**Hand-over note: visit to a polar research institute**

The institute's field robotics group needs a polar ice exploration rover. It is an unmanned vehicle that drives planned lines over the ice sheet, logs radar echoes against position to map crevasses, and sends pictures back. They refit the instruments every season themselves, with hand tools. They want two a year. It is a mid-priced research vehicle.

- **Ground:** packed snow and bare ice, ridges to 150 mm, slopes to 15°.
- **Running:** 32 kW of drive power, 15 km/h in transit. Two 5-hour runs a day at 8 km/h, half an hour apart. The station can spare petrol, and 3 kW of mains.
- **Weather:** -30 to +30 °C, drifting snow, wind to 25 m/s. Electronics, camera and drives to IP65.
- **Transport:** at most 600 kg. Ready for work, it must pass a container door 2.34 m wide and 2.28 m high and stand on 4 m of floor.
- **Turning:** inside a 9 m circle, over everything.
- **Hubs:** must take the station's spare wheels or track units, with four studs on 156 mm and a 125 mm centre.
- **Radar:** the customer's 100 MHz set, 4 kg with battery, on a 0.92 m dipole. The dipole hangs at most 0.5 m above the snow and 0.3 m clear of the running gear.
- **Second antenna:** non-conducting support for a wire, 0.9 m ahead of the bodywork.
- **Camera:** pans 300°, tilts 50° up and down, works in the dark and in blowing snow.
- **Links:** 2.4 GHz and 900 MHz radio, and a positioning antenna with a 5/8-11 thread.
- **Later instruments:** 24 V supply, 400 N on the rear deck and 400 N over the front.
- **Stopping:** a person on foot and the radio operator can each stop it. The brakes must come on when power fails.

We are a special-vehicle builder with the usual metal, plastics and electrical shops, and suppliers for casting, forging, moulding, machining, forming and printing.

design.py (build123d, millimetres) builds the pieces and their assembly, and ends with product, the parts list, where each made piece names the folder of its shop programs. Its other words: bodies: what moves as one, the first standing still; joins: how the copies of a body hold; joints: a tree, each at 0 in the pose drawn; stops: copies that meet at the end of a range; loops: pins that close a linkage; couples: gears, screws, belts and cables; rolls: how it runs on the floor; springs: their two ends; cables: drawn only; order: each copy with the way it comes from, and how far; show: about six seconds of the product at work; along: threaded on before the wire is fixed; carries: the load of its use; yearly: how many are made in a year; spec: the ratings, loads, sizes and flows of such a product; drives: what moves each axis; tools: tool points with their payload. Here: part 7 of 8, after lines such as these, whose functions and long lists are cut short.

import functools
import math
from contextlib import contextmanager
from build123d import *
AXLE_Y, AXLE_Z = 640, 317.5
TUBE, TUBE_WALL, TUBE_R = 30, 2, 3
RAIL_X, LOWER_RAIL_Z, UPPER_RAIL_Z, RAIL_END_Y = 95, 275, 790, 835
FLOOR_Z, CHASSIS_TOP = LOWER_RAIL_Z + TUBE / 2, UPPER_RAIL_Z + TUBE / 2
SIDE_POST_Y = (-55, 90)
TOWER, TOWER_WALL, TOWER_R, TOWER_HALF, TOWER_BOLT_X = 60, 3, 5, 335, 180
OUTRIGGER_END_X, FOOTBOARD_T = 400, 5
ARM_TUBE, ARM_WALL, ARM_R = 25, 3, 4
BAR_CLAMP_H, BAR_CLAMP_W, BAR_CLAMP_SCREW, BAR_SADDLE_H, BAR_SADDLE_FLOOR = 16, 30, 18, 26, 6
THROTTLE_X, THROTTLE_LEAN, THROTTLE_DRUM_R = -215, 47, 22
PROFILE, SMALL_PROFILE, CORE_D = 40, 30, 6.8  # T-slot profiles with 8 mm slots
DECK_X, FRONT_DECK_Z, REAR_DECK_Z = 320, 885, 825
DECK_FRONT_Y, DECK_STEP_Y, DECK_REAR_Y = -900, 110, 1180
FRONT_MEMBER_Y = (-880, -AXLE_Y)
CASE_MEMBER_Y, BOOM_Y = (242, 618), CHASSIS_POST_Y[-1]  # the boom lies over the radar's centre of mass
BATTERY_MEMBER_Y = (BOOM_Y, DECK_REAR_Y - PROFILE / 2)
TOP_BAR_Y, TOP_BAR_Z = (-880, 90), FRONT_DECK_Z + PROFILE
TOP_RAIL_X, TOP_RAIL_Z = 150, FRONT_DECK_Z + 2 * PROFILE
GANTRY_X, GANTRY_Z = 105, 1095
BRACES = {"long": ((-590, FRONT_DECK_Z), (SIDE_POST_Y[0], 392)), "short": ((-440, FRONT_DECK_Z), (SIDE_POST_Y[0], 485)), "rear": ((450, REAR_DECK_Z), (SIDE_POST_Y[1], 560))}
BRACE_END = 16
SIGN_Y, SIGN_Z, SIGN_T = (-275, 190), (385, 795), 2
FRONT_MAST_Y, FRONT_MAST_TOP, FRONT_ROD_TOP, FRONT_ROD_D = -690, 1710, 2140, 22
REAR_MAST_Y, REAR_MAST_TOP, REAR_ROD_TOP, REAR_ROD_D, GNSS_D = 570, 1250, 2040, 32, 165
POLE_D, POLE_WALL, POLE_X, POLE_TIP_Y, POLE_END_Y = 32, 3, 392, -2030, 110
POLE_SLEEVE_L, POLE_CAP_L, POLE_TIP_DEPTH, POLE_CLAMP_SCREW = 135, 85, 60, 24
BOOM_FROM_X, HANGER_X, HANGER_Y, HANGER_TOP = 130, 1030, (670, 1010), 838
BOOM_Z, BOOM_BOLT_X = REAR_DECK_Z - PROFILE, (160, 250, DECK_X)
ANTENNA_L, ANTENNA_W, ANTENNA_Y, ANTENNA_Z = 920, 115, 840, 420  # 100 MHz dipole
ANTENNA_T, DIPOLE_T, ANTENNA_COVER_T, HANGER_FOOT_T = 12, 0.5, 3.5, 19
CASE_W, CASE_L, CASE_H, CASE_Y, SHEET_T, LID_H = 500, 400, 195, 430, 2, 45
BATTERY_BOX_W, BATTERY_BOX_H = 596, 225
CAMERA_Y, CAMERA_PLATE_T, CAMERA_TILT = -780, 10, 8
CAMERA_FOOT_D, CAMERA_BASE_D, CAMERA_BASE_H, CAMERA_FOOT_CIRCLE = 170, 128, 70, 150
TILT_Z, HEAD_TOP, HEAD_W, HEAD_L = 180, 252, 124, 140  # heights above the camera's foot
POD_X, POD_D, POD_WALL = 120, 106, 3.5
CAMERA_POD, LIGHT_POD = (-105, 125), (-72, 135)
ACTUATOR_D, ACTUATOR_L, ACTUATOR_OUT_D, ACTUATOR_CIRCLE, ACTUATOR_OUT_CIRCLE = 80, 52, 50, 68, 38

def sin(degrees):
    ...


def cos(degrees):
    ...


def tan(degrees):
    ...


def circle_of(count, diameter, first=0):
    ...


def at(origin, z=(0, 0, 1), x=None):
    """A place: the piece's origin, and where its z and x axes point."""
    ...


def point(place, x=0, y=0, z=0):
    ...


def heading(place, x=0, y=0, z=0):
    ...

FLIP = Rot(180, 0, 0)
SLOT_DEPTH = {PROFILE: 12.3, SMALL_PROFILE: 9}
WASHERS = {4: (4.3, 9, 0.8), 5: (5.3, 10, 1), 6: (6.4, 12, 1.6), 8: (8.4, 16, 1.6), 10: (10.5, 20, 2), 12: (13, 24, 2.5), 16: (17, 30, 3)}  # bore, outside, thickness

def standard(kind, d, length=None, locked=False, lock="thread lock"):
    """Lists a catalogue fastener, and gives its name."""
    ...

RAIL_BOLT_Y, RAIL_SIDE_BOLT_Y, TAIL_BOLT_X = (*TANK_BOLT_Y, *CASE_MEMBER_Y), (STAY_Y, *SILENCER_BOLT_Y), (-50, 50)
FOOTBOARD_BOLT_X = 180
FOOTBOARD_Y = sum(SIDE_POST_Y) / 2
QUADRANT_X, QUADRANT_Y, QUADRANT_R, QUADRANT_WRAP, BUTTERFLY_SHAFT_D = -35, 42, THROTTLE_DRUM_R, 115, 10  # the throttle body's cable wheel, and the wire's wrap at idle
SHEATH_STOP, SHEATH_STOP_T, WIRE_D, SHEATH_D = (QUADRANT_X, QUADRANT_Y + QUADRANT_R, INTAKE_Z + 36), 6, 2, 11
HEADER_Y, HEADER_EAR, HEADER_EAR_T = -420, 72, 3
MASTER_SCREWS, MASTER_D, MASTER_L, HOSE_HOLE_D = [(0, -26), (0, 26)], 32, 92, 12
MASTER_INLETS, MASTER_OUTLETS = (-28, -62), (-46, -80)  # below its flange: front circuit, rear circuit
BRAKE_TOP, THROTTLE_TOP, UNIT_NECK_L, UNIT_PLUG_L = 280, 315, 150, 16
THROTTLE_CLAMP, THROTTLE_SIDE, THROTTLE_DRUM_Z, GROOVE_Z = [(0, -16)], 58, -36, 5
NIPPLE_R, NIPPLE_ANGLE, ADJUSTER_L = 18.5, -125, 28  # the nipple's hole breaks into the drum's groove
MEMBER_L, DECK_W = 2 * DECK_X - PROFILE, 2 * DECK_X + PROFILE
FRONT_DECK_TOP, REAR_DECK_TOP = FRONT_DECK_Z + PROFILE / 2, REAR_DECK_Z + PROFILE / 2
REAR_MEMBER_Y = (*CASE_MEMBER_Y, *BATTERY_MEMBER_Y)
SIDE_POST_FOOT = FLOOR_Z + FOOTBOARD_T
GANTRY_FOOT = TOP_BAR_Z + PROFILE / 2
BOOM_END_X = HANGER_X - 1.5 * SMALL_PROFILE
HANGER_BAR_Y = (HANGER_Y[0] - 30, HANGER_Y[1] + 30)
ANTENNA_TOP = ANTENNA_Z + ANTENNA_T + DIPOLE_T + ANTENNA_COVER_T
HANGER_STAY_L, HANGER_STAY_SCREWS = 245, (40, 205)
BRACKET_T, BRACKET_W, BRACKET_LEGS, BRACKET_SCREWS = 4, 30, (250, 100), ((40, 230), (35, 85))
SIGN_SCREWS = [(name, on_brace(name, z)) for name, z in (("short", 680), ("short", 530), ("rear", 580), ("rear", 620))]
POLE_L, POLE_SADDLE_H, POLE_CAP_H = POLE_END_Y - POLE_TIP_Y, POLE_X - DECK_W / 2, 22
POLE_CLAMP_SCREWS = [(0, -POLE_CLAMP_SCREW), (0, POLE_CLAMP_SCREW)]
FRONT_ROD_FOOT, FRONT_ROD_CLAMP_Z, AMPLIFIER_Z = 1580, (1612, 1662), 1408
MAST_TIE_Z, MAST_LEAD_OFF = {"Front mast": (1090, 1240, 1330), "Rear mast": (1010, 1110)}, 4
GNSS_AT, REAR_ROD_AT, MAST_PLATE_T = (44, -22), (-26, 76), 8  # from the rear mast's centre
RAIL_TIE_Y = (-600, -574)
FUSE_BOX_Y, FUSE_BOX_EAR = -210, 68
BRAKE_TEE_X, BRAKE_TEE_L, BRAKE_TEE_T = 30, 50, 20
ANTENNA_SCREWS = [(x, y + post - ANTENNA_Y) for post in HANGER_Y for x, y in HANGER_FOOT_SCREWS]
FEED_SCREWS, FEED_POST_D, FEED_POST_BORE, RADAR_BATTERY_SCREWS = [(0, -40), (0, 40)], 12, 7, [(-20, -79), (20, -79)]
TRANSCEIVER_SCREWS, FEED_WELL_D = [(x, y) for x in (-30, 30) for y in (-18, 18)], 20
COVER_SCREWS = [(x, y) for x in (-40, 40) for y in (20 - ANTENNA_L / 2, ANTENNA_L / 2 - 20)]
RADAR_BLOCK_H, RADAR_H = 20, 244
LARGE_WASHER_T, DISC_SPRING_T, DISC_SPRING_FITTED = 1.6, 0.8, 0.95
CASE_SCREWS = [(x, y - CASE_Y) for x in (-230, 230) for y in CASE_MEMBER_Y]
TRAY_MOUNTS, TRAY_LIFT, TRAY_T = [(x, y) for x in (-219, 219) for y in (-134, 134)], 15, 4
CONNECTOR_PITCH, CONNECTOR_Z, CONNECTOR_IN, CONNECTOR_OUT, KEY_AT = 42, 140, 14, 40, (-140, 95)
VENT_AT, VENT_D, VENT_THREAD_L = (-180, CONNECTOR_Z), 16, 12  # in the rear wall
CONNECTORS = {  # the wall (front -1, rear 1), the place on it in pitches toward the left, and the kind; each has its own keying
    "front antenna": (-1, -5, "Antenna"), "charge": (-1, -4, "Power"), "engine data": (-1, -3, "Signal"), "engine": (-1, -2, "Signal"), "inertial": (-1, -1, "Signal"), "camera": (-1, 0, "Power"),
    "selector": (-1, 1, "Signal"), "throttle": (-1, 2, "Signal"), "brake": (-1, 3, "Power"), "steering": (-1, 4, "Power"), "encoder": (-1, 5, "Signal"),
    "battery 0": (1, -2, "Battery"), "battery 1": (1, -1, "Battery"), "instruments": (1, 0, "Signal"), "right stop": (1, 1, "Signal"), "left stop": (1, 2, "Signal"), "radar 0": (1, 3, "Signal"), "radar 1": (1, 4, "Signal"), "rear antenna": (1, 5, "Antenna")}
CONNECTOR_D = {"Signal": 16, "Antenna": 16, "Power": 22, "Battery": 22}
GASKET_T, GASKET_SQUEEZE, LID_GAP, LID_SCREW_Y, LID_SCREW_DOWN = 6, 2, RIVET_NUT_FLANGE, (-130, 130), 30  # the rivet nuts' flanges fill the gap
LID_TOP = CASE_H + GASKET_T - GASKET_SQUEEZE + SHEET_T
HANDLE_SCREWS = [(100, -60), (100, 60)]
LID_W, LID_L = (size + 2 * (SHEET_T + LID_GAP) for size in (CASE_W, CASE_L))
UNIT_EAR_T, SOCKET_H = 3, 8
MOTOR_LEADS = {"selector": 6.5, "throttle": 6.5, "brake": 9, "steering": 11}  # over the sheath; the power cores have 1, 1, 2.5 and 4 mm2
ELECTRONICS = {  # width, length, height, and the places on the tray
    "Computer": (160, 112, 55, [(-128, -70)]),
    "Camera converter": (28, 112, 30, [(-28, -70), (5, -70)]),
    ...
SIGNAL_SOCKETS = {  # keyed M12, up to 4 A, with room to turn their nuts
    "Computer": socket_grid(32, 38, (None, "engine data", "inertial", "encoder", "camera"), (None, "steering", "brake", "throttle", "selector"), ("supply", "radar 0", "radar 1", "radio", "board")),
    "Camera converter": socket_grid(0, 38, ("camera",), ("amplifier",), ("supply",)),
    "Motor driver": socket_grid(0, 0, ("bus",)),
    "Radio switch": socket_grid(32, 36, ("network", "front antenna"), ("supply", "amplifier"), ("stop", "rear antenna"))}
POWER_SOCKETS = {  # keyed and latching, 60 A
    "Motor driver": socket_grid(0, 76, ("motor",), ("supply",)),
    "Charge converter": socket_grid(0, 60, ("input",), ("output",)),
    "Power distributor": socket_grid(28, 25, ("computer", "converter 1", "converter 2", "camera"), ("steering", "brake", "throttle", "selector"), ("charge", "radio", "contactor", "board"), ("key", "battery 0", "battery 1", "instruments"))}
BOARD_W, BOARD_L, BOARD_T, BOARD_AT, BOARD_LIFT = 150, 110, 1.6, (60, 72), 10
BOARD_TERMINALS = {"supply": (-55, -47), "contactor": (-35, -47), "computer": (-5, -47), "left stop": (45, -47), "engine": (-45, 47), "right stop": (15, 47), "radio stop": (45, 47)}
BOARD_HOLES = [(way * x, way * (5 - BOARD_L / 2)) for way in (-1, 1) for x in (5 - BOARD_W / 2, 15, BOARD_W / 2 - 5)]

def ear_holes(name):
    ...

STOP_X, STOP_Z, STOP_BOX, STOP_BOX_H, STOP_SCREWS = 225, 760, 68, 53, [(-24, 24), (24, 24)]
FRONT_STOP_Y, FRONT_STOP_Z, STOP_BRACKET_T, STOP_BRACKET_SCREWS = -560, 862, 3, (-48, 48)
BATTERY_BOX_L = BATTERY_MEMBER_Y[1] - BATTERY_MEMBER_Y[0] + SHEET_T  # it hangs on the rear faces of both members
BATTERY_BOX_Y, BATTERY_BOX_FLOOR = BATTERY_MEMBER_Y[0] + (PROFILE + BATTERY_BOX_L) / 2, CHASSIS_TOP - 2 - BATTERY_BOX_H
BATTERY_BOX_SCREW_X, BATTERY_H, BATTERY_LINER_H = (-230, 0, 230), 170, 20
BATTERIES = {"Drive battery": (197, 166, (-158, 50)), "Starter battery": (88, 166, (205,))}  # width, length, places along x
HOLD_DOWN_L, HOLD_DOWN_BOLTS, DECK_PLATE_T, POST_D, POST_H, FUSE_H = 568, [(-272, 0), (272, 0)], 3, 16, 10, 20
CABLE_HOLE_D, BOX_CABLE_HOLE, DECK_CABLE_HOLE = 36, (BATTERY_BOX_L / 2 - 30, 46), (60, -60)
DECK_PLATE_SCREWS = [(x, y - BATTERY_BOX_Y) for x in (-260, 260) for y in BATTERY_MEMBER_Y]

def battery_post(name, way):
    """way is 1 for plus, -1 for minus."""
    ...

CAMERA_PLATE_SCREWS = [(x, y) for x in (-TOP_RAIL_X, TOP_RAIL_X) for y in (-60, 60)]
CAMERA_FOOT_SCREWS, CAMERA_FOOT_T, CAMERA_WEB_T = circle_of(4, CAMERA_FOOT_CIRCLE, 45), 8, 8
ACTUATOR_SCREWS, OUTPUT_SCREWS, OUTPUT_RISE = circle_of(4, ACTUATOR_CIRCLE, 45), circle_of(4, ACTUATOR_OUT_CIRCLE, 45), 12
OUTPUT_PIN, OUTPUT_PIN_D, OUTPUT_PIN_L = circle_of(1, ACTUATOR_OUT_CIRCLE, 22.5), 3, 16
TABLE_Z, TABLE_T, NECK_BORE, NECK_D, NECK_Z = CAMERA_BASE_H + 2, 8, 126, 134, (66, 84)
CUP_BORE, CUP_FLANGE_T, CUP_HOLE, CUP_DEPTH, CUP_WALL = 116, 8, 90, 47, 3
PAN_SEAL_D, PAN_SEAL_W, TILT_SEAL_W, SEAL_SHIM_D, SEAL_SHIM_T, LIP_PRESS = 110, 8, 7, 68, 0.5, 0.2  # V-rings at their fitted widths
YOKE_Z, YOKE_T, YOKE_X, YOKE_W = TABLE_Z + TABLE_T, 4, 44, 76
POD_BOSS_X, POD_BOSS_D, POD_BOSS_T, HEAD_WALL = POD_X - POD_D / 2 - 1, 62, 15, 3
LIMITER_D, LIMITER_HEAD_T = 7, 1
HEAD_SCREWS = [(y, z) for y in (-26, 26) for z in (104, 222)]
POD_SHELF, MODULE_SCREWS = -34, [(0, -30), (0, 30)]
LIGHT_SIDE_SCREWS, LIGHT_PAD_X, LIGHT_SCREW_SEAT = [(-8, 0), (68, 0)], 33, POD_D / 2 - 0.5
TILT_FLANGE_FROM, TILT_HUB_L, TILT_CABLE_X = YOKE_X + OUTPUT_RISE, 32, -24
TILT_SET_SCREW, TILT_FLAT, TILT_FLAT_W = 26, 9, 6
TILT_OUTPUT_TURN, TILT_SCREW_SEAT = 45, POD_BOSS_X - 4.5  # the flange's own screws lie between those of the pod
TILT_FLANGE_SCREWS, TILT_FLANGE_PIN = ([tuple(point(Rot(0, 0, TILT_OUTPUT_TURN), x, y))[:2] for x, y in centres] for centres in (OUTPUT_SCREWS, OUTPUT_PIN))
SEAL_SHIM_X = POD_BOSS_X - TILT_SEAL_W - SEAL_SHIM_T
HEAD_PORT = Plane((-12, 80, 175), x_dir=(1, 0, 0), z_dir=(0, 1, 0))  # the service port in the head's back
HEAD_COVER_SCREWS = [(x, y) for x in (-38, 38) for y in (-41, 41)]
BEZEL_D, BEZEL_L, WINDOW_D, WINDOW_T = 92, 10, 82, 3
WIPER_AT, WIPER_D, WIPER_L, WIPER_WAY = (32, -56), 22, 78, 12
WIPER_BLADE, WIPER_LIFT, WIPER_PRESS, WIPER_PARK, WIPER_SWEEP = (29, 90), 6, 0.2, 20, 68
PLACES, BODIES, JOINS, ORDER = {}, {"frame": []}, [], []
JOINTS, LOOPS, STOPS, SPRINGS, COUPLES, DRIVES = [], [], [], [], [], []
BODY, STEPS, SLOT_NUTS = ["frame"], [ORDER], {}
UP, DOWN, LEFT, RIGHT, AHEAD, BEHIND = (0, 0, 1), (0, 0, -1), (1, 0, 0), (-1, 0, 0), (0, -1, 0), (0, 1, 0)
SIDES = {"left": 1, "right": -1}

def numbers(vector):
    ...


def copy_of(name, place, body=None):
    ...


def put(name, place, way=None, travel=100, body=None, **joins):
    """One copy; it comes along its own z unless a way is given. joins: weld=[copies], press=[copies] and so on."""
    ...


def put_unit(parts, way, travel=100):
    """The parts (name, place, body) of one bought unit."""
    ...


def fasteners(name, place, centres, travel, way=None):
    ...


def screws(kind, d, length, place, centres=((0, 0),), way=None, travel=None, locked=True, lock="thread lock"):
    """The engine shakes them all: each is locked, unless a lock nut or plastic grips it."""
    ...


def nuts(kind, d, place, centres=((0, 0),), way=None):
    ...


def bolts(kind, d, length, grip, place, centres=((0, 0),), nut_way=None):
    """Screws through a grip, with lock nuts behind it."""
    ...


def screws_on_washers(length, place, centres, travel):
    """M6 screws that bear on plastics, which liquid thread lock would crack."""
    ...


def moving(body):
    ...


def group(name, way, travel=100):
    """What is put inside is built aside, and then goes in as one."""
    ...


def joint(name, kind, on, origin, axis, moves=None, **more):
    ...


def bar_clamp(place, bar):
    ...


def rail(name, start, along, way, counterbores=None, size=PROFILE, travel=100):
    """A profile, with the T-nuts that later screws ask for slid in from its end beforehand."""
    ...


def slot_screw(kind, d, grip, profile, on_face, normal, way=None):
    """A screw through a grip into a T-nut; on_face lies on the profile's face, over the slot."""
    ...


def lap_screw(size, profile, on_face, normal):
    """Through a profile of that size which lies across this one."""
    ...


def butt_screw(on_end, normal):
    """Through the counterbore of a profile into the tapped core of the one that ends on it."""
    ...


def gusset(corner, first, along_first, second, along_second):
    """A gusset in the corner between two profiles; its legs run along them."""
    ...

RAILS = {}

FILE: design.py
def build_deck():
    under = REAR_DECK_Z - PROFILE / 2
    for y in REAR_MEMBER_Y:
        RAILS["member", y] = rail("Deck member", (-MEMBER_L / 2, y, REAR_DECK_Z), LEFT, UP)
        for x in (-RAIL_X, RAIL_X) if y in CASE_MEMBER_Y else TAIL_BOLT_X if y == BOOM_Y else ():
            slot_screw("Hex bolt", 8, TUBE, RAILS["member", y], (x, y, under), DOWN, [(0, 0, -45), (0, 60, 0), (700, 0, 0)])
    for y in FRONT_MEMBER_Y:
        RAILS["member", y] = rail("Deck member", (-MEMBER_L / 2, y, FRONT_DECK_Z), LEFT, UP)
    for x in (-TOWER_BOLT_X, TOWER_BOLT_X):
        slot_screw("Hex bolt", 8, TOWER, RAILS["member", -AXLE_Y], (x, -AXLE_Y, FRONT_DECK_Z - PROFILE / 2), DOWN, [(0, 0, -75), (0, 150, 0), (3 * x, 0, 0)])
    half = PROFILE / 2
    for side in SIDES.values():
        x, out = side * DECK_X, (side, 0, 0)
        put("Footboard", Pos(0, FOOTBOARD_Y, FLOOR_Z) * Rot(0, 0, 90 - 90 * side), out, 400)
        bolts("Button screw", 8, 50, TUBE + FOOTBOARD_T, Pos(side * FOOTBOARD_BOLT_X, 0, FLOOR_Z - TUBE) * FLIP, [(0, -y) for y in SIDE_POST_Y])
        posts = {y: rail("Side post", (x, y, SIDE_POST_FOOT), UP, out, out) for y in SIDE_POST_Y}
        screws("Hex bolt", 8, 55, Pos(x, 0, FLOOR_Z - TUBE) * FLIP, [(0, -y) for y in SIDE_POST_Y])
        front = RAILS["front", side] = rail("Front deck rail", (x, DECK_FRONT_Y, FRONT_DECK_Z), BEHIND, out, out)
        rear = RAILS["rear", side] = rail("Rear deck rail", (x, DECK_STEP_Y, REAR_DECK_Z), BEHIND, out, out)
        for ys, z in ((FRONT_MEMBER_Y, FRONT_DECK_Z), (REAR_MEMBER_Y, REAR_DECK_Z)):
            for y in ys:
                butt_screw((x - side * half, y, z), out)
        first, second = SIDE_POST_Y
        for y, way in ((first, -1), (first, 1), (second, -1)):
            gusset((x, y + way * half, FRONT_DECK_Z - half), front, (0, way, 0), posts[y], DOWN)
        gusset((x, second + half, under), rear, BEHIND, posts[second], DOWN)
        for name, (top, foot) in BRACES.items():
            face = -Vector(out) if name == "long" else Vector(out)
            top, foot = (Vector(x, *end) + face * half for end in (top, foot))
            along = (foot - top).normalized()
            strut = RAILS["brace", name, side] = rail(f"{name.capitalize()} brace", top - along * BRACE_END + face * (SMALL_PROFILE / 2), along, face, tuple(face), SMALL_PROFILE, 8 if name == "long" else 30)
            lap_screw(SMALL_PROFILE, rear if name == "rear" else front, top, face)
            if name == "long":
                slot_screw("Cap screw", 8, PROFILE - SLOT_DEPTH[PROFILE], strut, foot, out)
            else:
                lap_screw(SMALL_PROFILE, posts[foot.Y], foot, out)
    inner = DECK_X - half
    put("Fuse box", at((-inner, FUSE_BOX_Y, FRONT_DECK_Z), LEFT), UP)
    for y in (-FUSE_BOX_EAR, FUSE_BOX_EAR):
        slot_screw("Button screw", 6, 3, RAILS["front", -1], (-inner, FUSE_BOX_Y + y, FRONT_DECK_Z), LEFT, [(20, 0, 0), (0, 0, 200)])
    put("Expansion tank", at((-inner, HEADER_Y, FRONT_DECK_Z), LEFT), UP, 150)
    for y in (-HEADER_EAR, HEADER_EAR):
        slot_screw("Button screw", 6, HEADER_EAR_T, RAILS["front", -1], (-inner, HEADER_Y + y, FRONT_DECK_Z), LEFT, [(20, 0, 0), (0, 0, 200)])
    for y, z in ((-AXLE_Y, FRONT_DECK_Z), (CASE_MEMBER_Y[1], REAR_DECK_Z)):
        put("Brake tee", at((BRAKE_TEE_X, y + half, z), BEHIND), UP)
        slot_screw("Button screw", 6, BRAKE_TEE_T, RAILS["member", y], (BRAKE_TEE_X, y + half, z), BEHIND, [(0, 35, 0), (0, 0, 200)])
    sign_x = DECK_W / 2 + SMALL_PROFILE
    put("Sign plate", at((sign_x, 0, 0), LEFT))
    for name, (y, z) in SIGN_SCREWS:
        slot_screw("Button screw", 6, SIGN_T, RAILS["brace", name, 1], (sign_x, y, z), LEFT)
    for y in TOP_BAR_Y:
        RAILS["top bar", y] = rail("Top bar", (-DECK_W / 2, y, TOP_BAR_Z), LEFT, UP, UP)
        for side in SIDES.values():
            lap_screw(PROFILE, RAILS["front", side], (side * DECK_X, y, FRONT_DECK_TOP), UP)
    bar, y = RAILS["top bar", TOP_BAR_Y[1]], TOP_BAR_Y[1]
    for side in SIDES.values():
        post = rail("Gantry post", (side * GANTRY_X, y, GANTRY_FOOT), UP, UP)
        gusset((side * (GANTRY_X - half), y, GANTRY_FOOT), bar, (-side, 0, 0), post, UP)
    gantry = rail("Gantry bar", (-GANTRY_X - half, y, GANTRY_Z), LEFT, UP, UP)
    for side in SIDES.values():
        butt_screw((side * GANTRY_X, y, GANTRY_Z - half), UP)
    put("Inertial unit", Pos(0, y, GANTRY_Z + half))
    for x in (-68, 68):
        slot_screw("Button screw", 6, 3, gantry, (x, y, GANTRY_Z + half), UP)
    for side in SIDES.values():
        x = side * TOP_RAIL_X
        top = RAILS["top rail", side] = rail("Top rail", (x, DECK_FRONT_Y, TOP_RAIL_Z), BEHIND, (side, 0, 0), UP, travel=60)
        for y in TOP_BAR_Y:
            lap_screw(PROFILE, RAILS["top bar", y], (x, y, GANTRY_FOOT), UP)
        for way in (-1, 1):
            gusset((x + way * half, TOP_BAR_Y[0], GANTRY_FOOT), RAILS["top bar", TOP_BAR_Y[0]], (way, 0, 0), top, UP)
        put("End cap", at((x, DECK_FRONT_Y, TOP_RAIL_Z), AHEAD), travel=20, press=[top])
        put("End cap", at((side * DECK_X, DECK_FRONT_Y, FRONT_DECK_Z), AHEAD), travel=20, press=[RAILS["front", side]])
        put("End cap", at((side * DECK_X, DECK_STEP_Y, FRONT_DECK_Z), BEHIND), travel=20, press=[RAILS["front", side]])
        put("End cap", at((side * DECK_X, DECK_REAR_Y, REAR_DECK_Z), BEHIND), travel=20, press=[RAILS["rear", side]])


def fit_poles():
    for side in SIDES.values():
        out = Vector(side, 0, 0)
        seats, saddles = [at((side * POLE_X, y, TOP_BAR_Z), out, AHEAD) for y in TOP_BAR_Y], []
        for seat in seats:
            saddles.append(put("Pole saddle", seat, travel=30))
            screws("Cap screw", 8, 30, seat * Pos(0, 0, 20 - POLE_SADDLE_H))
        root = at((side * POLE_X, POLE_END_Y, TOP_BAR_Z), AHEAD)
        with group(f"pole {side}", out):
            pole = put("Pole", root)
            put("Pole sleeve", root * Pos(0, 0, POLE_L - POLE_TIP_DEPTH - POLE_SLEEVE_L), travel=220, glue=[pole])
            put("Pole tip", root * Pos(0, 0, POLE_L - POLE_TIP_DEPTH), glue=[pole])
        JOINS.extend([saddle, pole, "clamp"] for saddle in saddles)
        for seat in seats:
            put("Pole clamp", seat * FLIP, out, 30, clamp=[pole])
            screws("Cap screw", 6, 35, seat * Pos(0, 0, POLE_CAP_H), POLE_CLAMP_SCREWS)


def tie_round(profile, name, places):
    ties = [copy_of(name, place) for place in places]
    STEPS[-1].append({"put": ties, "in_place": "tied"})
    JOINS.extend([copy, profile, "tie"] for copy in ties)


def stand_mast(name, x, y, z, on):
    mast = rail(name, (x, y, z), UP, UP)
    for way in (-1, 1):
        gusset((x, y + way * PROFILE / 2, z), on, (0, way, 0), mast, UP)
    tie_round(mast, "Cable tie", [Pos(x, y, height) for height in MAST_TIE_Z[name]])
    return mast


def fit_masts():
    mast, back = stand_mast("Front mast", -DECK_X, FRONT_MAST_Y, FRONT_DECK_TOP, RAILS["front", -1]), FRONT_MAST_Y + PROFILE / 2
    put("End cap", Pos(-DECK_X, FRONT_MAST_Y, FRONT_MAST_TOP), travel=20, press=[mast])
    seats, saddles = [at((-DECK_X, back + BAR_SADDLE_H, z), BEHIND, UP) for z in FRONT_ROD_CLAMP_Z], []
    for seat in seats:
        saddles.append(put("Bar saddle", seat, travel=30))
        slot_screw("Cap screw", 8, BAR_SADDLE_FLOOR, mast, point(seat, z=-BAR_SADDLE_H), BEHIND)
    rod = put("Front rod antenna", Pos(-DECK_X, back + BAR_SADDLE_H, FRONT_ROD_FOOT), BEHIND, clamp=saddles)
    for seat in seats:
        bar_clamp(seat, rod)
    put("Radio amplifier", at((-DECK_X, back, AMPLIFIER_Z), BEHIND))
    for z in (-46, 46):
        slot_screw("Button screw", 6, 3, mast, (-DECK_X, back, AMPLIFIER_Z + z), BEHIND)
    stand_mast("Rear mast", DECK_X, REAR_MAST_Y, REAR_DECK_TOP, RAILS["rear", 1])
    top = Pos(DECK_X, REAR_MAST_Y, REAR_MAST_TOP)
    put("Mast plate", top)
    screws("Button screw", 8, 25, top * Pos(0, 0, MAST_PLATE_T))
    put("GNSS antenna", top * Pos(*GNSS_AT, MAST_PLATE_T))
    put("Antenna bolt", top * Pos(*GNSS_AT) * FLIP, travel=30)
    put("Rear rod antenna", top * Pos(*REAR_ROD_AT, MAST_PLATE_T))
    nuts("Thin nut", 16, top * Pos(*REAR_ROD_AT) * FLIP)


def sprung_screws(length, place, centres):
    """M6 screws through a stack of plastics, on disc springs."""
    fasteners("Large washer", place, centres, 20)
    fasteners("Disc spring", place * Pos(0, 0, LARGE_WASHER_T), centres, 20)
    screws("Button screw", 6, length, place * Pos(0, 0, LARGE_WASHER_T + DISC_SPRING_FITTED), centres, lock="nylon patch")

def fit_radar():
    boom = rail("Boom", (BOOM_FROM_X, BOOM_Y, BOOM_Z), LEFT, LEFT, DOWN, travel=300)
    for x in BOOM_BOLT_X:
        lap_screw(PROFILE, RAILS["rear", 1] if x == DECK_X else RAILS["member", BOOM_Y], (x, BOOM_Y, BOOM_Z + PROFILE / 2), DOWN)
    inner, face = HANGER_X - SMALL_PROFILE, HANGER_X - SMALL_PROFILE / 2
    bar = rail("Hanger bar", (inner, HANGER_BAR_Y[0], BOOM_Z), BEHIND, LEFT, RIGHT, SMALL_PROFILE)
    screws("Button screw", 8, 50, at((face, BOOM_Y, BOOM_Z), LEFT))
    gusset((BOOM_END_X, BOOM_Y + PROFILE / 2, BOOM_Z), boom, RIGHT, bar, BEHIND)  # with the bracket it keeps the hanger from turning on that screw
    corner = at((BOOM_END_X, BOOM_Y - PROFILE / 2, BOOM_Z), AHEAD)
    put("Boom bracket", corner, UP, 50)
    for on_boom, on_bar in zip(*BRACKET_SCREWS):
        slot_screw("Button screw", 6, BRACKET_T, boom, point(corner, x=-on_boom), AHEAD)
        slot_screw("Button screw", 6, BRACKET_T, bar, point(corner, z=on_bar), RIGHT)
    uprights, antenna = {}, Pos(HANGER_X, ANTENNA_Y, ANTENNA_Z)
    for y in HANGER_Y:
        uprights[y] = rail("Hanger upright", (HANGER_X, y, ANTENNA_TOP + HANGER_FOOT_T), UP, LEFT, size=SMALL_PROFILE)
        lap_screw(SMALL_PROFILE, uprights[y], (face, y, BOOM_Z), RIGHT)
        foot = BOOM_Z - SMALL_PROFILE / 2 - HANGER_STAY_L
        rail("Hanger stay", (inner, y, foot), UP, RIGHT, RIGHT, SMALL_PROFILE)
        for z in HANGER_STAY_SCREWS:
            lap_screw(SMALL_PROFILE, uprights[y], (face, y, foot + z), RIGHT)
        put("Hanger foot", Pos(HANGER_X, y, ANTENNA_TOP), DOWN)
        nuts("Washer", 8, Pos(HANGER_X, y, ANTENNA_TOP + 11) * FLIP)
        screws("Cap screw", 8, 30, Pos(HANGER_X, y, ANTENNA_TOP + 9.4) * FLIP)
    with group("radar", DOWN, 320):
        put("Antenna plate", antenna)
        for angle in (0, 180):
            put("Dipole arm", antenna * Pos(0, 0, ANTENNA_T) * Rot(0, 0, angle))
        put("Antenna cover", antenna * Pos(0, 0, ANTENNA_T + DIPOLE_T))
        top = Pos(HANGER_X, ANTENNA_Y, ANTENNA_TOP)
        screws("Button screw", 6, 16, top, COVER_SCREWS, locked=False)
        fasteners("Feed post", top * Pos(0, 0, -ANTENNA_COVER_T), FEED_SCREWS, 30)
        put("Radar block", top)
        put("Radar transceiver", top * Pos(0, 0, RADAR_BLOCK_H))
        sprung_screws(50, antenna * FLIP, TRANSCEIVER_SCREWS)
        screws_on_washers(40, antenna * Pos(0, 0, ANTENNA_T) * FLIP, FEED_SCREWS, 60)
    sprung_screws(40, top * Pos(0, 0, HANGER_FOOT_T), ANTENNA_SCREWS)
    put("Radar battery", top * Pos(0, 0, RADAR_BLOCK_H), LEFT)
    sprung_screws(50, antenna * FLIP, [(x, -y) for x, y in RADAR_BATTERY_SCREWS])


def weld_sides(name, place, width, trough_copy):
    """Seam-welded all along, so that the box is tight."""
    return [put(name, place * at((side * (width / 2 - SHEET_T), 0, 0), (side, 0, 0), (0, side, 0)), travel=30, weld=[trough_copy]) for side in SIDES.values()]


def fit_case():
    floor = Pos(0, CASE_Y, REAR_DECK_TOP)
    tray = floor * Pos(0, 0, SHEET_T + TRAY_LIFT + TRAY_T)
    lid_seats = [floor * at((side * CASE_W / 2, 0, LID_TOP - LID_SCREW_DOWN), (side, 0, 0)) for side in SIDES.values()]
    lid_screws = [(y, 0) for y in LID_SCREW_Y]
    with group("equipment case", UP, 250):
        case = put("Equipment case", floor)
        for wall, side in zip(lid_seats, weld_sides("Case side", floor, CASE_W, case)):
            JOINS.extend([nut, side, "crimp"] for nut in fasteners("Rivet nut", wall, lid_screws, 20))
        fasteners("Tray isolator", floor * Pos(0, 0, SHEET_T), TRAY_MOUNTS, 200)
        screws("Button screw", 4, 8, floor * FLIP, TRAY_MOUNTS)
        with group("electronics tray", UP, 220):
            put("Electronics tray", tray * Pos(0, 0, -TRAY_T))
            for name, sizes in ELECTRONICS.items():
                fasteners(name, tray, sizes[3], 100)
                screws("Button screw", 4, 8, tray * Pos(0, 0, UNIT_EAR_T), [(x + u, y + v) for x, y in sizes[3] for u, v in ear_holes(name)], travel=100)
            board = tray * Pos(*BOARD_AT, BOARD_LIFT)
            fasteners("Board spacer", tray * Pos(*BOARD_AT), BOARD_HOLES, 100)
            put("Interlock board", board)
            screws("Button screw", 3, 6, board * Pos(0, 0, BOARD_T), BOARD_HOLES, travel=100)
        screws("Button screw", 4, 8, tray, TRAY_MOUNTS, travel=200)
        fittings = [(f"{kind} connector", way, place * CONNECTOR_PITCH, CONNECTOR_Z, CONNECTOR_D[kind]) for way, place, kind in CONNECTORS.values()]
        for name, way, x, z, d in [("Key switch", 1, *KEY_AT, 22), *fittings, ("Case vent", 1, *VENT_AT, VENT_D)]:
            wall = floor * at((x, way * CASE_L / 2, z), (0, way, 0))
            put(name, wall, travel=60)
            put("Switch nut" if d == 22 else "Connector nut", wall * Pos(0, 0, -SHEET_T) * FLIP, [(0, -way * 44, 0), (0, 0, 200)])
    for x, y in CASE_SCREWS:
        nuts("Sealing washer", 6, floor * Pos(x, y, SHEET_T), way=[(0, 0, 250)])
        slot_screw("Button screw", 6, SHEET_T + WASHERS[6][2], RAILS["member", y + CASE_Y], (x, y + CASE_Y, REAR_DECK_TOP), UP, [(0, 0, 250)])
    lid = floor * Pos(0, 0, LID_TOP) * FLIP
    with group("case lid", UP):
        sheet = put("Case lid", lid)
        weld_sides("Lid side", lid, LID_W, sheet)
        put("Lid gasket", lid * Pos(0, 0, SHEET_T), glue=[sheet])
        put("Case handle", floor * Pos(HANDLE_SCREWS[0][0], 0, LID_TOP))
        nuts("Sealing washer", 5, lid * Pos(0, 0, SHEET_T), HANDLE_SCREWS)
        screws("Button screw", 5, 12, lid * Pos(0, 0, SHEET_T + WASHERS[5][2]), HANDLE_SCREWS)
    for wall in lid_seats:  # they go in while the lid is pressed onto its gasket
        screws("Button screw", 5, 12, wall * Pos(0, 0, LID_GAP + SHEET_T), lid_screws)


def fit_batteries():
    floor = Pos(0, BATTERY_BOX_Y, BATTERY_BOX_FLOOR)
    inside = floor * Pos(0, 0, SHEET_T)
    with group("battery box", DOWN, 300):
        box = put("Battery box", floor)
        put("Battery liner", inside, travel=300, glue=[box])
        put("Grommet", floor * at((BATTERY_BOX_W / 2, *BOX_CABLE_HOLE), LEFT), travel=20, snap=[box])
        for side in SIDES.values():  # at the two rear corners, to be struck from behind, out of the way of wheels and boom
            wall = at((side * STOP_X, BATTERY_BOX_Y + BATTERY_BOX_L / 2, STOP_Z), BEHIND, RIGHT)
            put("Stop button", wall, travel=20)
            screws("Button screw", 4, 8, wall * Pos(0, 0, -SHEET_T) * FLIP, [(x, -y) for x, y in STOP_SCREWS], lock="nylon patch")
        for (name, (_, _, places)), fuse in zip(BATTERIES.items(), ("Bank fuse", "Starter fuse")):
            last = fasteners(name, inside, [(x, 0) for x in places], 300)[-1]
            put(fuse, PLACES[name][-1] * Pos(*battery_post(name, 1), BATTERY_H), clamp=[last])
        put("Hold down bar", inside * at((-HOLD_DOWN_L / 2, 0, BATTERY_H + ARM_TUBE / 2), LEFT), UP)
        screws("Stud", 6, 220, inside * Pos(0, 0, BATTERY_H + ARM_TUBE + 12), HOLD_DOWN_BOLTS, travel=260, locked=False)
        nuts("Lock nut", 6, floor * FLIP, HOLD_DOWN_BOLTS)
        nuts("Lock nut", 6, inside * Pos(0, 0, BATTERY_H + ARM_TUBE), HOLD_DOWN_BOLTS)
    for y in BATTERY_MEMBER_Y:
        for x in BATTERY_BOX_SCREW_X:
            slot_screw("Button screw", 6, SHEET_T, RAILS["member", y], (x, y + PROFILE / 2, REAR_DECK_Z), BEHIND)
    lid = Pos(0, BATTERY_BOX_Y, REAR_DECK_TOP)
    plate = put("Deck plate", lid)
    put("Grommet", lid * Pos(*DECK_CABLE_HOLE, DECK_PLATE_T), travel=20, snap=[plate])
    for x, y in DECK_PLATE_SCREWS:
        slot_screw("Button screw", 6, DECK_PLATE_T, RAILS["member", y + BATTERY_BOX_Y], (x, y + BATTERY_BOX_Y, REAR_DECK_TOP), UP)


def fit_front_stop():
    """Above the front right tyre, on the side away from the radar."""
    wall = at((-DECK_W / 2 - STOP_BRACKET_T, FRONT_STOP_Y, FRONT_STOP_Z), RIGHT, BEHIND)
    with group("front stop", RIGHT):
        put("Stop bracket", wall * Pos(0, 0, -STOP_BRACKET_T))
        put("Stop button", wall, travel=20)
        screws("Button screw", 4, 8, wall * Pos(0, 0, -STOP_BRACKET_T) * FLIP, [(x, -y) for x, y in STOP_SCREWS], lock="nylon patch")
    for y in STOP_BRACKET_SCREWS:
        slot_screw("Button screw", 6, STOP_BRACKET_T, RAILS["front", -1], (-DECK_W / 2, FRONT_STOP_Y + y, FRONT_DECK_Z), RIGHT)


CAMERA_FOOT = Pos(0, CAMERA_Y, TOP_RAIL_Z + PROFILE / 2 + CAMERA_PLATE_T)
CAMERA_HEAD = CAMERA_FOOT * Pos(0, 0, TILT_Z) * Rot(CAMERA_TILT, 0, 0)


def fit_camera():
    foot, head = CAMERA_FOOT, CAMERA_HEAD
    put("Camera plate", foot * Pos(0, 0, -CAMERA_PLATE_T))
    for x, y in CAMERA_PLATE_SCREWS:
        slot_screw("Button screw", 6, CAMERA_PLATE_T, RAILS["top rail", math.copysign(1, x)], point(foot, x, y, -CAMERA_PLATE_T), UP)
    tie_round(RAILS["top rail", 1], "Rail tie", [at((TOP_RAIL_X, y, TOP_RAIL_Z), BEHIND, UP) for y in RAIL_TIE_Y])
    pan, tilt = foot * Pos(0, 0, CAMERA_BASE_H - CAMERA_WEB_T), foot * at((YOKE_X, 0, TILT_Z), LEFT)
    shaft = head * at((0, 0, 0), LEFT)
    with group("connector cup", UP):
        cup = put("Connector cup", foot)
        put("Cup seal", foot * Pos(0, 0, CUP_FLANGE_T / 2), travel=20, press=[cup])  # stretched on the groove's root
        put("Power connector", foot * Pos(0, 0, -CUP_DEPTH) * FLIP, travel=30)
        put("Switch nut", foot * Pos(0, 0, CUP_WALL - CUP_DEPTH))
    with group("camera base", UP):
        base = put("Camera base", foot)
        pan_drive = put_unit([("Camera actuator", pan, "frame"), ("Camera actuator output", pan, "camera pan")], DOWN)
        screws("Countersunk screw", 4, 16, foot * Pos(0, 0, CAMERA_BASE_H), ACTUATOR_SCREWS)
        put("Pan seal", foot * Pos(0, 0, TABLE_Z - PAN_SEAL_W), travel=20, press=[base])
    screws("Cap screw", 6, 16, foot * Pos(0, 0, CAMERA_FOOT_T), CAMERA_FOOT_SCREWS)
    with moving("camera pan"):
        with group("pan table", UP, 20):
            table = put("Pan table", foot * Pos(0, 0, TABLE_Z))
            put("Neck seal", foot * Pos(0, 0, TABLE_Z + TABLE_T / 2), travel=20, press=[table])
        put("Camera yoke", foot * Pos(0, 0, YOKE_Z))
        screws("Cap screw", 4, 20, foot * Pos(0, 0, YOKE_Z + YOKE_T), OUTPUT_SCREWS)
        tilt_drive = put_unit([("Camera actuator", tilt, "camera pan"), ("Camera actuator output", shaft * Pos(0, 0, YOKE_X) * Rot(0, 0, TILT_OUTPUT_TURN), "camera tilt")], RIGHT)
        screws("Button screw", 4, 12, tilt * Pos(0, 0, YOKE_T), ACTUATOR_SCREWS)
        hood, wells = put("Head shell", foot, [(0, 0, 16), (9, 0, 0), (0, 0, 170)]), foot * at((YOKE_X + YOKE_T + 4, 0, 0), LEFT)
        fasteners(standard("Sealing washer", 4), wells, HEAD_SCREWS, 20)
        screws("Cap screw", 4, 10, wells * Pos(0, 0, WASHERS[4][2]), HEAD_SCREWS, travel=30, lock="nylon patch")
        for side in SIDES.values():
            put("Seal shim", foot * at((side * SEAL_SHIM_X, 0, TILT_Z), (side, 0, 0)), travel=20, glue=[hood])
    with moving("camera tilt"):
        axle = put("Tilt shaft", shaft, travel=160)
        put("Output pin", shaft * Pos(*TILT_FLANGE_PIN[0], POD_BOSS_X - OUTPUT_PIN_L - 0.5), travel=25, press=[axle, tilt_drive[1]])
        screws("Cap screw", 4, 16, shaft * Pos(0, 0, TILT_SCREW_SEAT), TILT_FLANGE_SCREWS, travel=30)
        put("Cable bush", head * at((TILT_CABLE_X, 10, 0), BEHIND), travel=90, press=[axle])
        end = shaft * Pos(0, 0, -POD_BOSS_X)
        hub = put("Tilt hub", end, RIGHT, 40)
        screws("Set screw", 5, 8, end * at((TILT_FLAT + 8, 0, TILT_SET_SCREW), LEFT), travel=90)
        for side, seat in ((1, axle), (-1, hub)):
            put("Tilt seal", head * at((side * POD_BOSS_X, 0, 0), (-side, 0, 0)), (side, 0, 0), 20, press=[seat])
    port = foot * HEAD_PORT.location
    with moving("camera pan"):
        with group("head cover", BEHIND, 20):
            cover = put("Head cover", port)
            put("Head gasket", port * FLIP, travel=20, glue=[cover])
        screws("Tapping screw", 2.9, 9.5, port * Pos(0, 0, SHEET_T), HEAD_COVER_SCREWS)
    with moving("camera tilt"):
        for name, module, side, (front, _) in (("Illuminator pod", "Illuminator", 1, LIGHT_POD), ("Camera pod", "Zoom camera", -1, CAMERA_POD)):
            centre, ahead, boss = head * Pos(side * POD_X, 0, 0), heading(head, y=-1), head * at((side * POD_BOSS_X, 0, 0), (side, 0, 0))
            with group(name.lower(), (side, 0, 0), 40):
                shell = put(name, centre)
                JOINS.extend([sleeve, shell, "glue"] for sleeve in fasteners("Pod sleeve", boss, OUTPUT_SCREWS, 0, [(side * 35, 0, 0), ahead * 160]))
            screws("Cap screw", 4, 25, boss * Pos(0, 0, POD_BOSS_T + LIMITER_HEAD_T), OUTPUT_SCREWS, travel=120)
            JOINS.extend([plug, shell, "press"] for plug in fasteners("Blanking plug", centre * at((side * (POD_D / 2 - 0.7), 0, 0), (side, 0, 0)), OUTPUT_SCREWS, 10))
            put(module, centre, ahead, 200)
            screws("Cap screw", 4, 14, centre * Pos(0, 0, POD_SHELF - 8) * FLIP, MODULE_SCREWS, [heading(head, z=-1) * 40, (side * 300, 0, 0)])
            if side > 0:
                flank = centre * at((LIGHT_SCREW_SEAT, 0, 0), LEFT)
                nuts("Sealing washer", 4, flank, LIGHT_SIDE_SCREWS)
                screws("Button screw", 4, 30, flank * Pos(0, 0, WASHERS[4][2]), LIGHT_SIDE_SCREWS, lock="nylon patch")
            seat = centre * at((0, front + BEZEL_L, 0), AHEAD)
            with group(f"{name.lower()} window", ahead, 40):
                bezel = put("Window bezel", seat)
                put("Pod window", seat * Pos(0, 0, BEZEL_L - WINDOW_T), ahead, 20, glue=[bezel])
            JOINS.append([bezel, shell, "glue"])  # bedded in silicone, which seals it and is cut to change the module
    pivot = centre * at((WIPER_AT[0], front, WIPER_AT[1]), AHEAD) * Rot(0, 0, 180 - WIPER_PARK)
    motor, arm, _ = put_unit([("Wiper motor", pivot, "camera tilt"), ("Wiper", pivot, "wiper"), ("Wiper blade", pivot, "wiper")], ahead, 60)
    JOINS.append([motor, shell, "glue"])
    joint("camera pan", "hinge", "frame", point(pan, z=-5), UP, range=[-170, 170])
    joint("camera tilt", "hinge", "camera pan", point(tilt, z=-5), LEFT, range=[-60 - CAMERA_TILT, 60 - CAMERA_TILT])
    DRIVES.extend({"joint": name, "by": parts, "rated": 7.8, "peak": 28, "speed": 60, "brake": True} for name, parts in (("camera pan", pan_drive), ("camera tilt", tilt_drive)))
    joint("wiper", "hinge", "camera tilt", point(pivot, z=-5), -ahead, range=[0, WIPER_SWEEP])
    DRIVES.append({"joint": "wiper", "by": [motor, arm], "rated": 0.15, "peak": 0.3, "speed": 120})


# ================================================================ cables and hoses
# Supply rails
#   12 V engine rail: alternator 40 A and starter battery 18 Ah, fused at 200 A on its post and by branch in the fuse box.
#     Both starter leads have 35 mm2: 5.7 A/mm2 at the fuse's rating, and 0.3 V lost at 150 A of cranking.
#     Charge converter 18.5 A, fan 6.7, pump and ignition 7, lamps 4.2, front drive's coil 0.8: 37 A in all.
#   24 V bank: two batteries 45 Ah in series, fused at 60 A on the post, on leads of 10 mm2 to the distributor, whose main relay the key switch works.
#     The isolated converter charges it at 8 A, only while the engine runs and the 12 V rail stands above 13.2 V.
#   24 V drive rail: behind the distributor's contactor, 50 A peak. Fuses: steering 30 A, brake 15, throttle 7.5, selector 7.5, pan and tilt 5, camera converter 2 at 2.
#   12 V drive rail: camera converter 2, 3 A; illuminator and wiper.
#   24 V instrument rail: 10 A from the distributor; computer with its sensors, interlock board, radio switch, camera converter 1, and 2 A for later instruments at the case's rear wall.
#   12 V instrument rail: camera converter 1, 3 A; zoom camera and, through the radio's bias tee, the mast-head amplifier.
#   Radar rail: its own 12 V pack, apart from the vehicle's.
# Load: driver or input, and cable
#   selector and its potentiometer: driver 1, selector cable; throttle motor and encoder: driver 2, throttle cable.
#   brake cylinder, its encoder and failsafe, and the pressure sensor: driver 3, brake cable; steering servo and its encoder: driver 4, steering cable; stem encoder: computer's CAN, encoder cable.
#   pan and tilt actuators, with their own drivers, brakes and encoders, and the wiper, with its own driver and encoder: computer's CAN; zoom camera: computer's Ethernet; illuminator: 12 V drive rail.
#     The camera cable brings both buses and the three supplies to the connector under the base; leads go on from there through the hollow shafts, the wiper's with 12 V and CAN.
#   crank encoder, gear switch, speed encoder, fuel sender, ignition, fan, pump, lamps, front drive's coil: engine control unit in the fuse box, which talks to the computer's CAN by the engine data cable.
#   ignition and starter relays, and the front stop button by way of the fuse box: interlock board, engine cable; the board takes the computer's heartbeat by RS-485.
#   inertial unit and GNSS antenna: computer, sensor cable; radar: computer, data and trigger cables; rod antennas: radio switch, coaxial leads.
# Stop loop: all three stop buttons and the radio stop relay lie in series with the coils of the interlock board's relays, which its watchdog also switches.
#   Opening it cuts the ignition and drops the contactor of both drive rails: the throttle springs shut, the brake's failsafe applies, pan and tilt brake, and the laser goes out.
# Each cable has all the cores of its load in one sheath, and is tied to the nearest rail every 200 mm, but for the loops to handlebar and wheels, which hang free.
# Each hose is clipped on its spigot. Clips, the units' plugs and all ties but those of the masts and the left top rail are left out
CABLES = []
BLACK_LEAD, RED_LEAD, GREY_LEAD, CONDUIT = "black rubber", "#a3201c plastic", "#6f747a plastic", "#4a3122 plastic"
STARTER_LEAD_D = 12  # over the sheath of 35 mm2
PLUG_LEVEL, LANE_Z = REAR_DECK_TOP + CONNECTOR_Z, GANTRY_FOOT + 6


def cable(d, finish, *route, sheath_d=None):
    """route: corner points, each run of them after the name of the body that carries it. Corners are rounded by 12 diameters, its sheath's if it slides in one, where there is room."""
    corners, body = [], "frame"
    for item in route:
        if isinstance(item, str):
            body = item
        else:
            corners.append((body, Vector(item)))
    legs = [b - a for (_, a), (_, b) in zip(corners, corners[1:])]
    ways = [leg.normalized() for leg in legs]
    turns = [0, *(tan(a.get_angle(b) / 2) for a, b in zip(ways, ways[1:])), 0]
    room = [leg.length / (a + b + 1e-9) for leg, a, b in zip(legs, turns, turns[1:])]
    stations = [(*corners[0], ways[0])]
    for k, (body, corner) in enumerate(corners[1:-1]):
        back = min(12 * (sheath_d or d), room[k], room[k + 1]) * turns[k + 1]
        stations += [(body, corner - ways[k] * back, ways[k]), (body, corner + ways[k + 1] * back, ways[k + 1])]
    stations.append((*corners[-1], ways[-1]))
    apart = [s for s, before in zip(stations, [None, *stations]) if not before or (s[1] - before[1]).length > 0.5]
    CABLES.append({"d": d, "finish": finish, "through": [[body, numbers(spot), numbers(way)] for body, spot, way in apart]})


def on(name, x=0, y=0, z=0, copy=1):
    """A point of a placed copy."""
    return point(PLACES[name][copy - 1], x, y, z)


def socket(name, which, copy=1):
    centre = {**SIGNAL_SOCKETS.get(name, {}), **POWER_SOCKETS.get(name, {})}[which]
    return on(name, *centre, ELECTRONICS[name][2] + SOCKET_H, copy)


def terminal(name):
    x, y = BOARD_TERMINALS[name]
    return on("Interlock board", x, y + math.copysign(3.5, y), BOARD_T)


def level(spot, z):
    return Vector(spot.X, spot.Y, z)


def plug(name, out=CONNECTOR_OUT):
    """On a connector's axis, this far outside the case's wall."""
    way, place, _ = CONNECTORS[name]
    return Vector(place * CONNECTOR_PITCH, CASE_Y + way * (CASE_L / 2 + out), PLUG_LEVEL)


def from_plug(name, straight=35):
    return [plug(name), plug(name, CONNECTOR_OUT + straight)]


def jumper(d, finish, a, b, z):
    cable(d, finish, a, level(a, z), level(b, z), b)


def to_wall(d, finish, start, name, z=PLUG_LEVEL, pole=(0, 0)):
    """From a socket in the case up, across and to the back of a connector."""
    over = [level(plug(name, -70), z)] if z != PLUG_LEVEL else []
    cable(d, finish, start, level(start, z), *[spot + Vector(pole[0], 0, pole[1]) for spot in (*over, plug(name, -36), plug(name, -CONNECTOR_IN))])


def wire_case():
    computer, power, radio = (functools.partial(socket, name) for name in ("Computer", "Power distributor", "Radio switch"))
    for copy, ((name, d), supply_z, bus_z) in enumerate(zip(MOTOR_LEADS.items(), (972, 981, 992, 1005), (961, 965, 969, 973)), 1):
        driver = functools.partial(socket, "Motor driver", copy=copy)
        jumper(d, RED_LEAD, power(name), driver("supply"), supply_z)
        jumper(3, GREY_LEAD, computer(name), driver("bus"), bus_z)
        to_wall(d, BLACK_LEAD, driver("motor"), name)
    camera = [socket("Camera converter", "camera", 2), power("camera"), computer("camera"), socket("Camera converter", "camera")]
    for start, pole in zip(camera, circle_of(4, 10, -45)):
        to_wall(4, GREY_LEAD, start, "camera", pole=pole)
    for copy in (1, 2):
        jumper(4, RED_LEAD, power(f"converter {copy}"), socket("Camera converter", "supply", copy), 940)
    jumper(6.5, RED_LEAD, socket("Charge converter", "output"), power("charge"), 945)
    jumper(5, RED_LEAD, power("computer"), computer("supply"), 950)
    jumper(5, RED_LEAD, power("board"), terminal("supply"), 936)
    jumper(4, BLACK_LEAD, power("contactor"), terminal("contactor"), 932)
    jumper(5, RED_LEAD, power("radio"), radio("supply"), 950)
    jumper(4, RED_LEAD, socket("Camera converter", "amplifier"), radio("amplifier"), 953)
    jumper(4, GREY_LEAD, computer("board"), terminal("computer"), 950)
    jumper(5, GREY_LEAD, computer("radio"), radio("network"), 961)
    jumper(4, RED_LEAD, terminal("radio stop"), radio("stop"), 924)
    key = on("Key switch", z=-42)
    cable(5, RED_LEAD, key, on("Key switch", z=-58), level(power("key"), key.Z), power("key"))
    to_wall(9, RED_LEAD, socket("Charge converter", "input"), "charge")
    to_wall(4, RED_LEAD, power("instruments"), "instruments")
    to_wall(7, BLACK_LEAD, terminal("engine"), "engine", 1022)
    to_wall(6, GREY_LEAD, computer("encoder"), "encoder", 1010)
    to_wall(7, BLACK_LEAD, radio("front antenna"), "front antenna", 1031)
    to_wall(7, BLACK_LEAD, radio("rear antenna"), "rear antenna")
    for name in ("engine data", "inertial"):
        to_wall(6, GREY_LEAD, computer(name), name)
    for k, (side, finish) in enumerate(zip(SIDES, (BLACK_LEAD, RED_LEAD))):
        to_wall(8, finish, power(f"battery {k}"), f"battery {k}")
        to_wall(4, RED_LEAD, terminal(f"{side} stop"), f"{side} stop")
        to_wall(6, GREY_LEAD, computer(f"radar {k}"), f"radar {k}", 1031)


def wire_handlebar():
    def left_lane(name, straight, x, drop=0):
        start, corner = from_plug(name, straight)
        return [start, corner, *([corner + Vector(25, -10, -drop)] if drop else []), (x, corner.Y - 10, PLUG_LEVEL - drop), (x, 60, LANE_Z + 4), (x, 10, LANE_Z)]

    servo, camera, tied = "Steering servo", point(CAMERA_FOOT, z=-CUP_DEPTH - CONNECTOR_OUT), TOP_RAIL_X + PROFILE / 2 + MAST_LEAD_OFF - 1
    cable(MOTOR_LEADS["steering"], BLACK_LEAD, *left_lane("steering", 35, 228), (228, -470, LANE_Z), (195, -560, 1010), (40, -560, 1010), on(servo, 0, -95, 158), on(servo, 0, -45, 158))
    cable(8, BLACK_LEAD, *left_lane("camera", 40, 210, 30), (210, -400, LANE_Z), (tied, -520, TOP_RAIL_Z), (tied, -660, TOP_RAIL_Z), (tied + 20, CAMERA_Y, 876), level(camera, 876), camera)
    cable(6, GREY_LEAD, *left_lane("encoder", 22, 250), (250, -300, LANE_Z), (215, -360, 1010), on("Stem encoder", 80, 0, 24), on("Stem encoder", 30, 0, 24))
    top = BRAKE_TOP + UNIT_PLUG_L
    cable(MOTOR_LEADS["brake"], BLACK_LEAD, *from_plug("brake", 40), (131, 105, 1060), (205, 165, 1140), (160, 40, 1250), (50, -90, 1030), "steering", (45, -195, 1190), (130, -205, 1270), on("Brake actuator", -40, 54, 110),
          on("Brake actuator", -40, 48, top + 100), on("Brake actuator", 0, 0, top + 100), on("Brake actuator", 0, 0, top))
    sensor = [on("Master cylinder", x, -MASTER_D / 2 - y, MASTER_OUTLETS[0]) for x, y in ((0, 16), (0, 32), (-50, 32))]
    cable(4, GREY_LEAD, "steering", *sensor, on("Brake actuator", -50, 0, 40), on("Brake actuator", -25, 0, 40))
    top = THROTTLE_TOP + UNIT_PLUG_L
    cable(MOTOR_LEADS["throttle"], BLACK_LEAD, *from_plug("throttle"), (50, 100, 981), (-52, 30, 981), (-52, -150, 981), (0, -260, 1020), "steering", (0, -215, 1180), (-120, -205, 1225), on("Throttle motor", 45, 30, 60),
          on("Throttle motor", 38, 0, 190), on("Throttle motor", 38, 0, 290), on("Throttle motor", 80, 0, top + 75), on("Throttle motor", 0, 0, top + 75), on("Throttle motor", 0, 0, top))
    cable(6, GREY_LEAD, *from_plug("inertial"), (-30, 175, 1138), on("Inertial unit", -30, 35, 23))
    motor = on("Selector actuator", -10, -42, 170)
    cable(MOTOR_LEADS["selector"], BLACK_LEAD, *from_plug("selector", 25), (30, 165, 900), (-50, 110, 820), (-50, 110, 760), (-95, 140, 700), (-95, 205, 600), (-95, 215, motor.Z), (motor.X, 250, motor.Z), motor)
    half = (-90 - NIPPLE_ANGLE) / 2
    wrap = [on("Throttle drum", r * cos(angle), r * sin(angle), GROOVE_Z) for r, angle in ((THROTTLE_DRUM_R, NIPPLE_ANGLE), (THROTTLE_DRUM_R / cos(half), NIPPLE_ANGLE + half))]
    half, stop = QUADRANT_WRAP / 2, on("Engine", *SHEATH_STOP)
    unwrap = [on("Throttle quadrant", r * cos(angle), -r * sin(angle)) for r, angle in ((QUADRANT_R / cos(half), half), (QUADRANT_R, QUADRANT_WRAP))]
    sheath = ["steering", on("Cable adjuster", z=ADJUSTER_L), on("Cable adjuster", z=ADJUSTER_L + 28), (-215, -335, 1030), (0, -280, 1075), "frame", (-55, -296, 965), (-45, -330, 775), level(stop, 775), stop]
    # the throttle's wire slides through adjuster and sheath: of the 44 mm that lie on the quadrant, it pays out the 31 that the drum winds in
    cable(WIRE_D, "steel", "throttle", *wrap, *sheath, "butterfly", *unwrap, sheath_d=SHEATH_D)
    _, off_drum, *_, onto_quadrant, _ = CABLES[-1]["through"]
    off_drum[0], onto_quadrant[0] = "steering", "frame"  # only the nipples go round: the wire leaves each wheel at a fixed place
    cable(SHEATH_D, CONDUIT, *sheath)  # the sheath loops in to the stem, so that steering doesn't pull it


def wire_camera():
    """Every lead starts on the back of the connector in the cup."""
    back, actuator = CONNECTOR_IN - CUP_DEPTH, CAMERA_BASE_H - CAMERA_WEB_T - ACTUATOR_L

    def up_the_pan_shaft(angle):
        x, y = 4 * cos(angle), 4 * sin(angle)
        return [point(CAMERA_FOOT, x, y, back), "camera pan", point(CAMERA_FOOT, x, y, YOKE_Z + 28)]

    cable(4, BLACK_LEAD, *[point(CAMERA_FOOT, x, 0, z) for x, z in ((8, back), (8, back + 10), (22, actuator - 10), (22, actuator))])  # pan actuator
    cable(4, BLACK_LEAD, *up_the_pan_shaft(-120), point(CAMERA_FOOT, -26, 0, TILT_Z - 50), point(CAMERA_FOOT, -26, 0, TILT_Z - 25), point(CAMERA_FOOT, YOKE_X - ACTUATOR_L, 0, TILT_Z - 25))
    for side, angle, half in ((1, 60, 32), (-1, -60, 25)):
        x = TILT_CABLE_X + 2.1 * side
        cable(4, GREY_LEAD, *up_the_pan_shaft(angle), point(CAMERA_FOOT, x, 50, TILT_Z - 52), "camera tilt", point(CAMERA_HEAD, x, 50, 0), point(CAMERA_HEAD, x, -2.5, 0), point(CAMERA_HEAD, x + 12.5 * side, -2.5, 0),
              point(CAMERA_HEAD, side * (POD_X - half), -2.5, 0))
    x, y, z = WIPER_AT[0] - POD_X, CAMERA_POD[0] + WIPER_L, WIPER_AT[1]
    way = [(TILT_CABLE_X, 42, -3.2), (TILT_CABLE_X, 0, -3.2), (TILT_CABLE_X - 9, 0, -3.2), (x + 9, 0, -3.2), (x, 0, -3.2), (x, y + WIPER_WAY, -27), (x, y + WIPER_WAY, z), (x, y, z)]
    cable(3, BLACK_LEAD, *up_the_pan_shaft(150), point(CAMERA_FOOT, TILT_CABLE_X - 8, 38, TILT_Z - 48), "camera tilt", *[point(CAMERA_HEAD, *spot) for spot in way])  # wiper: 12 V and CAN
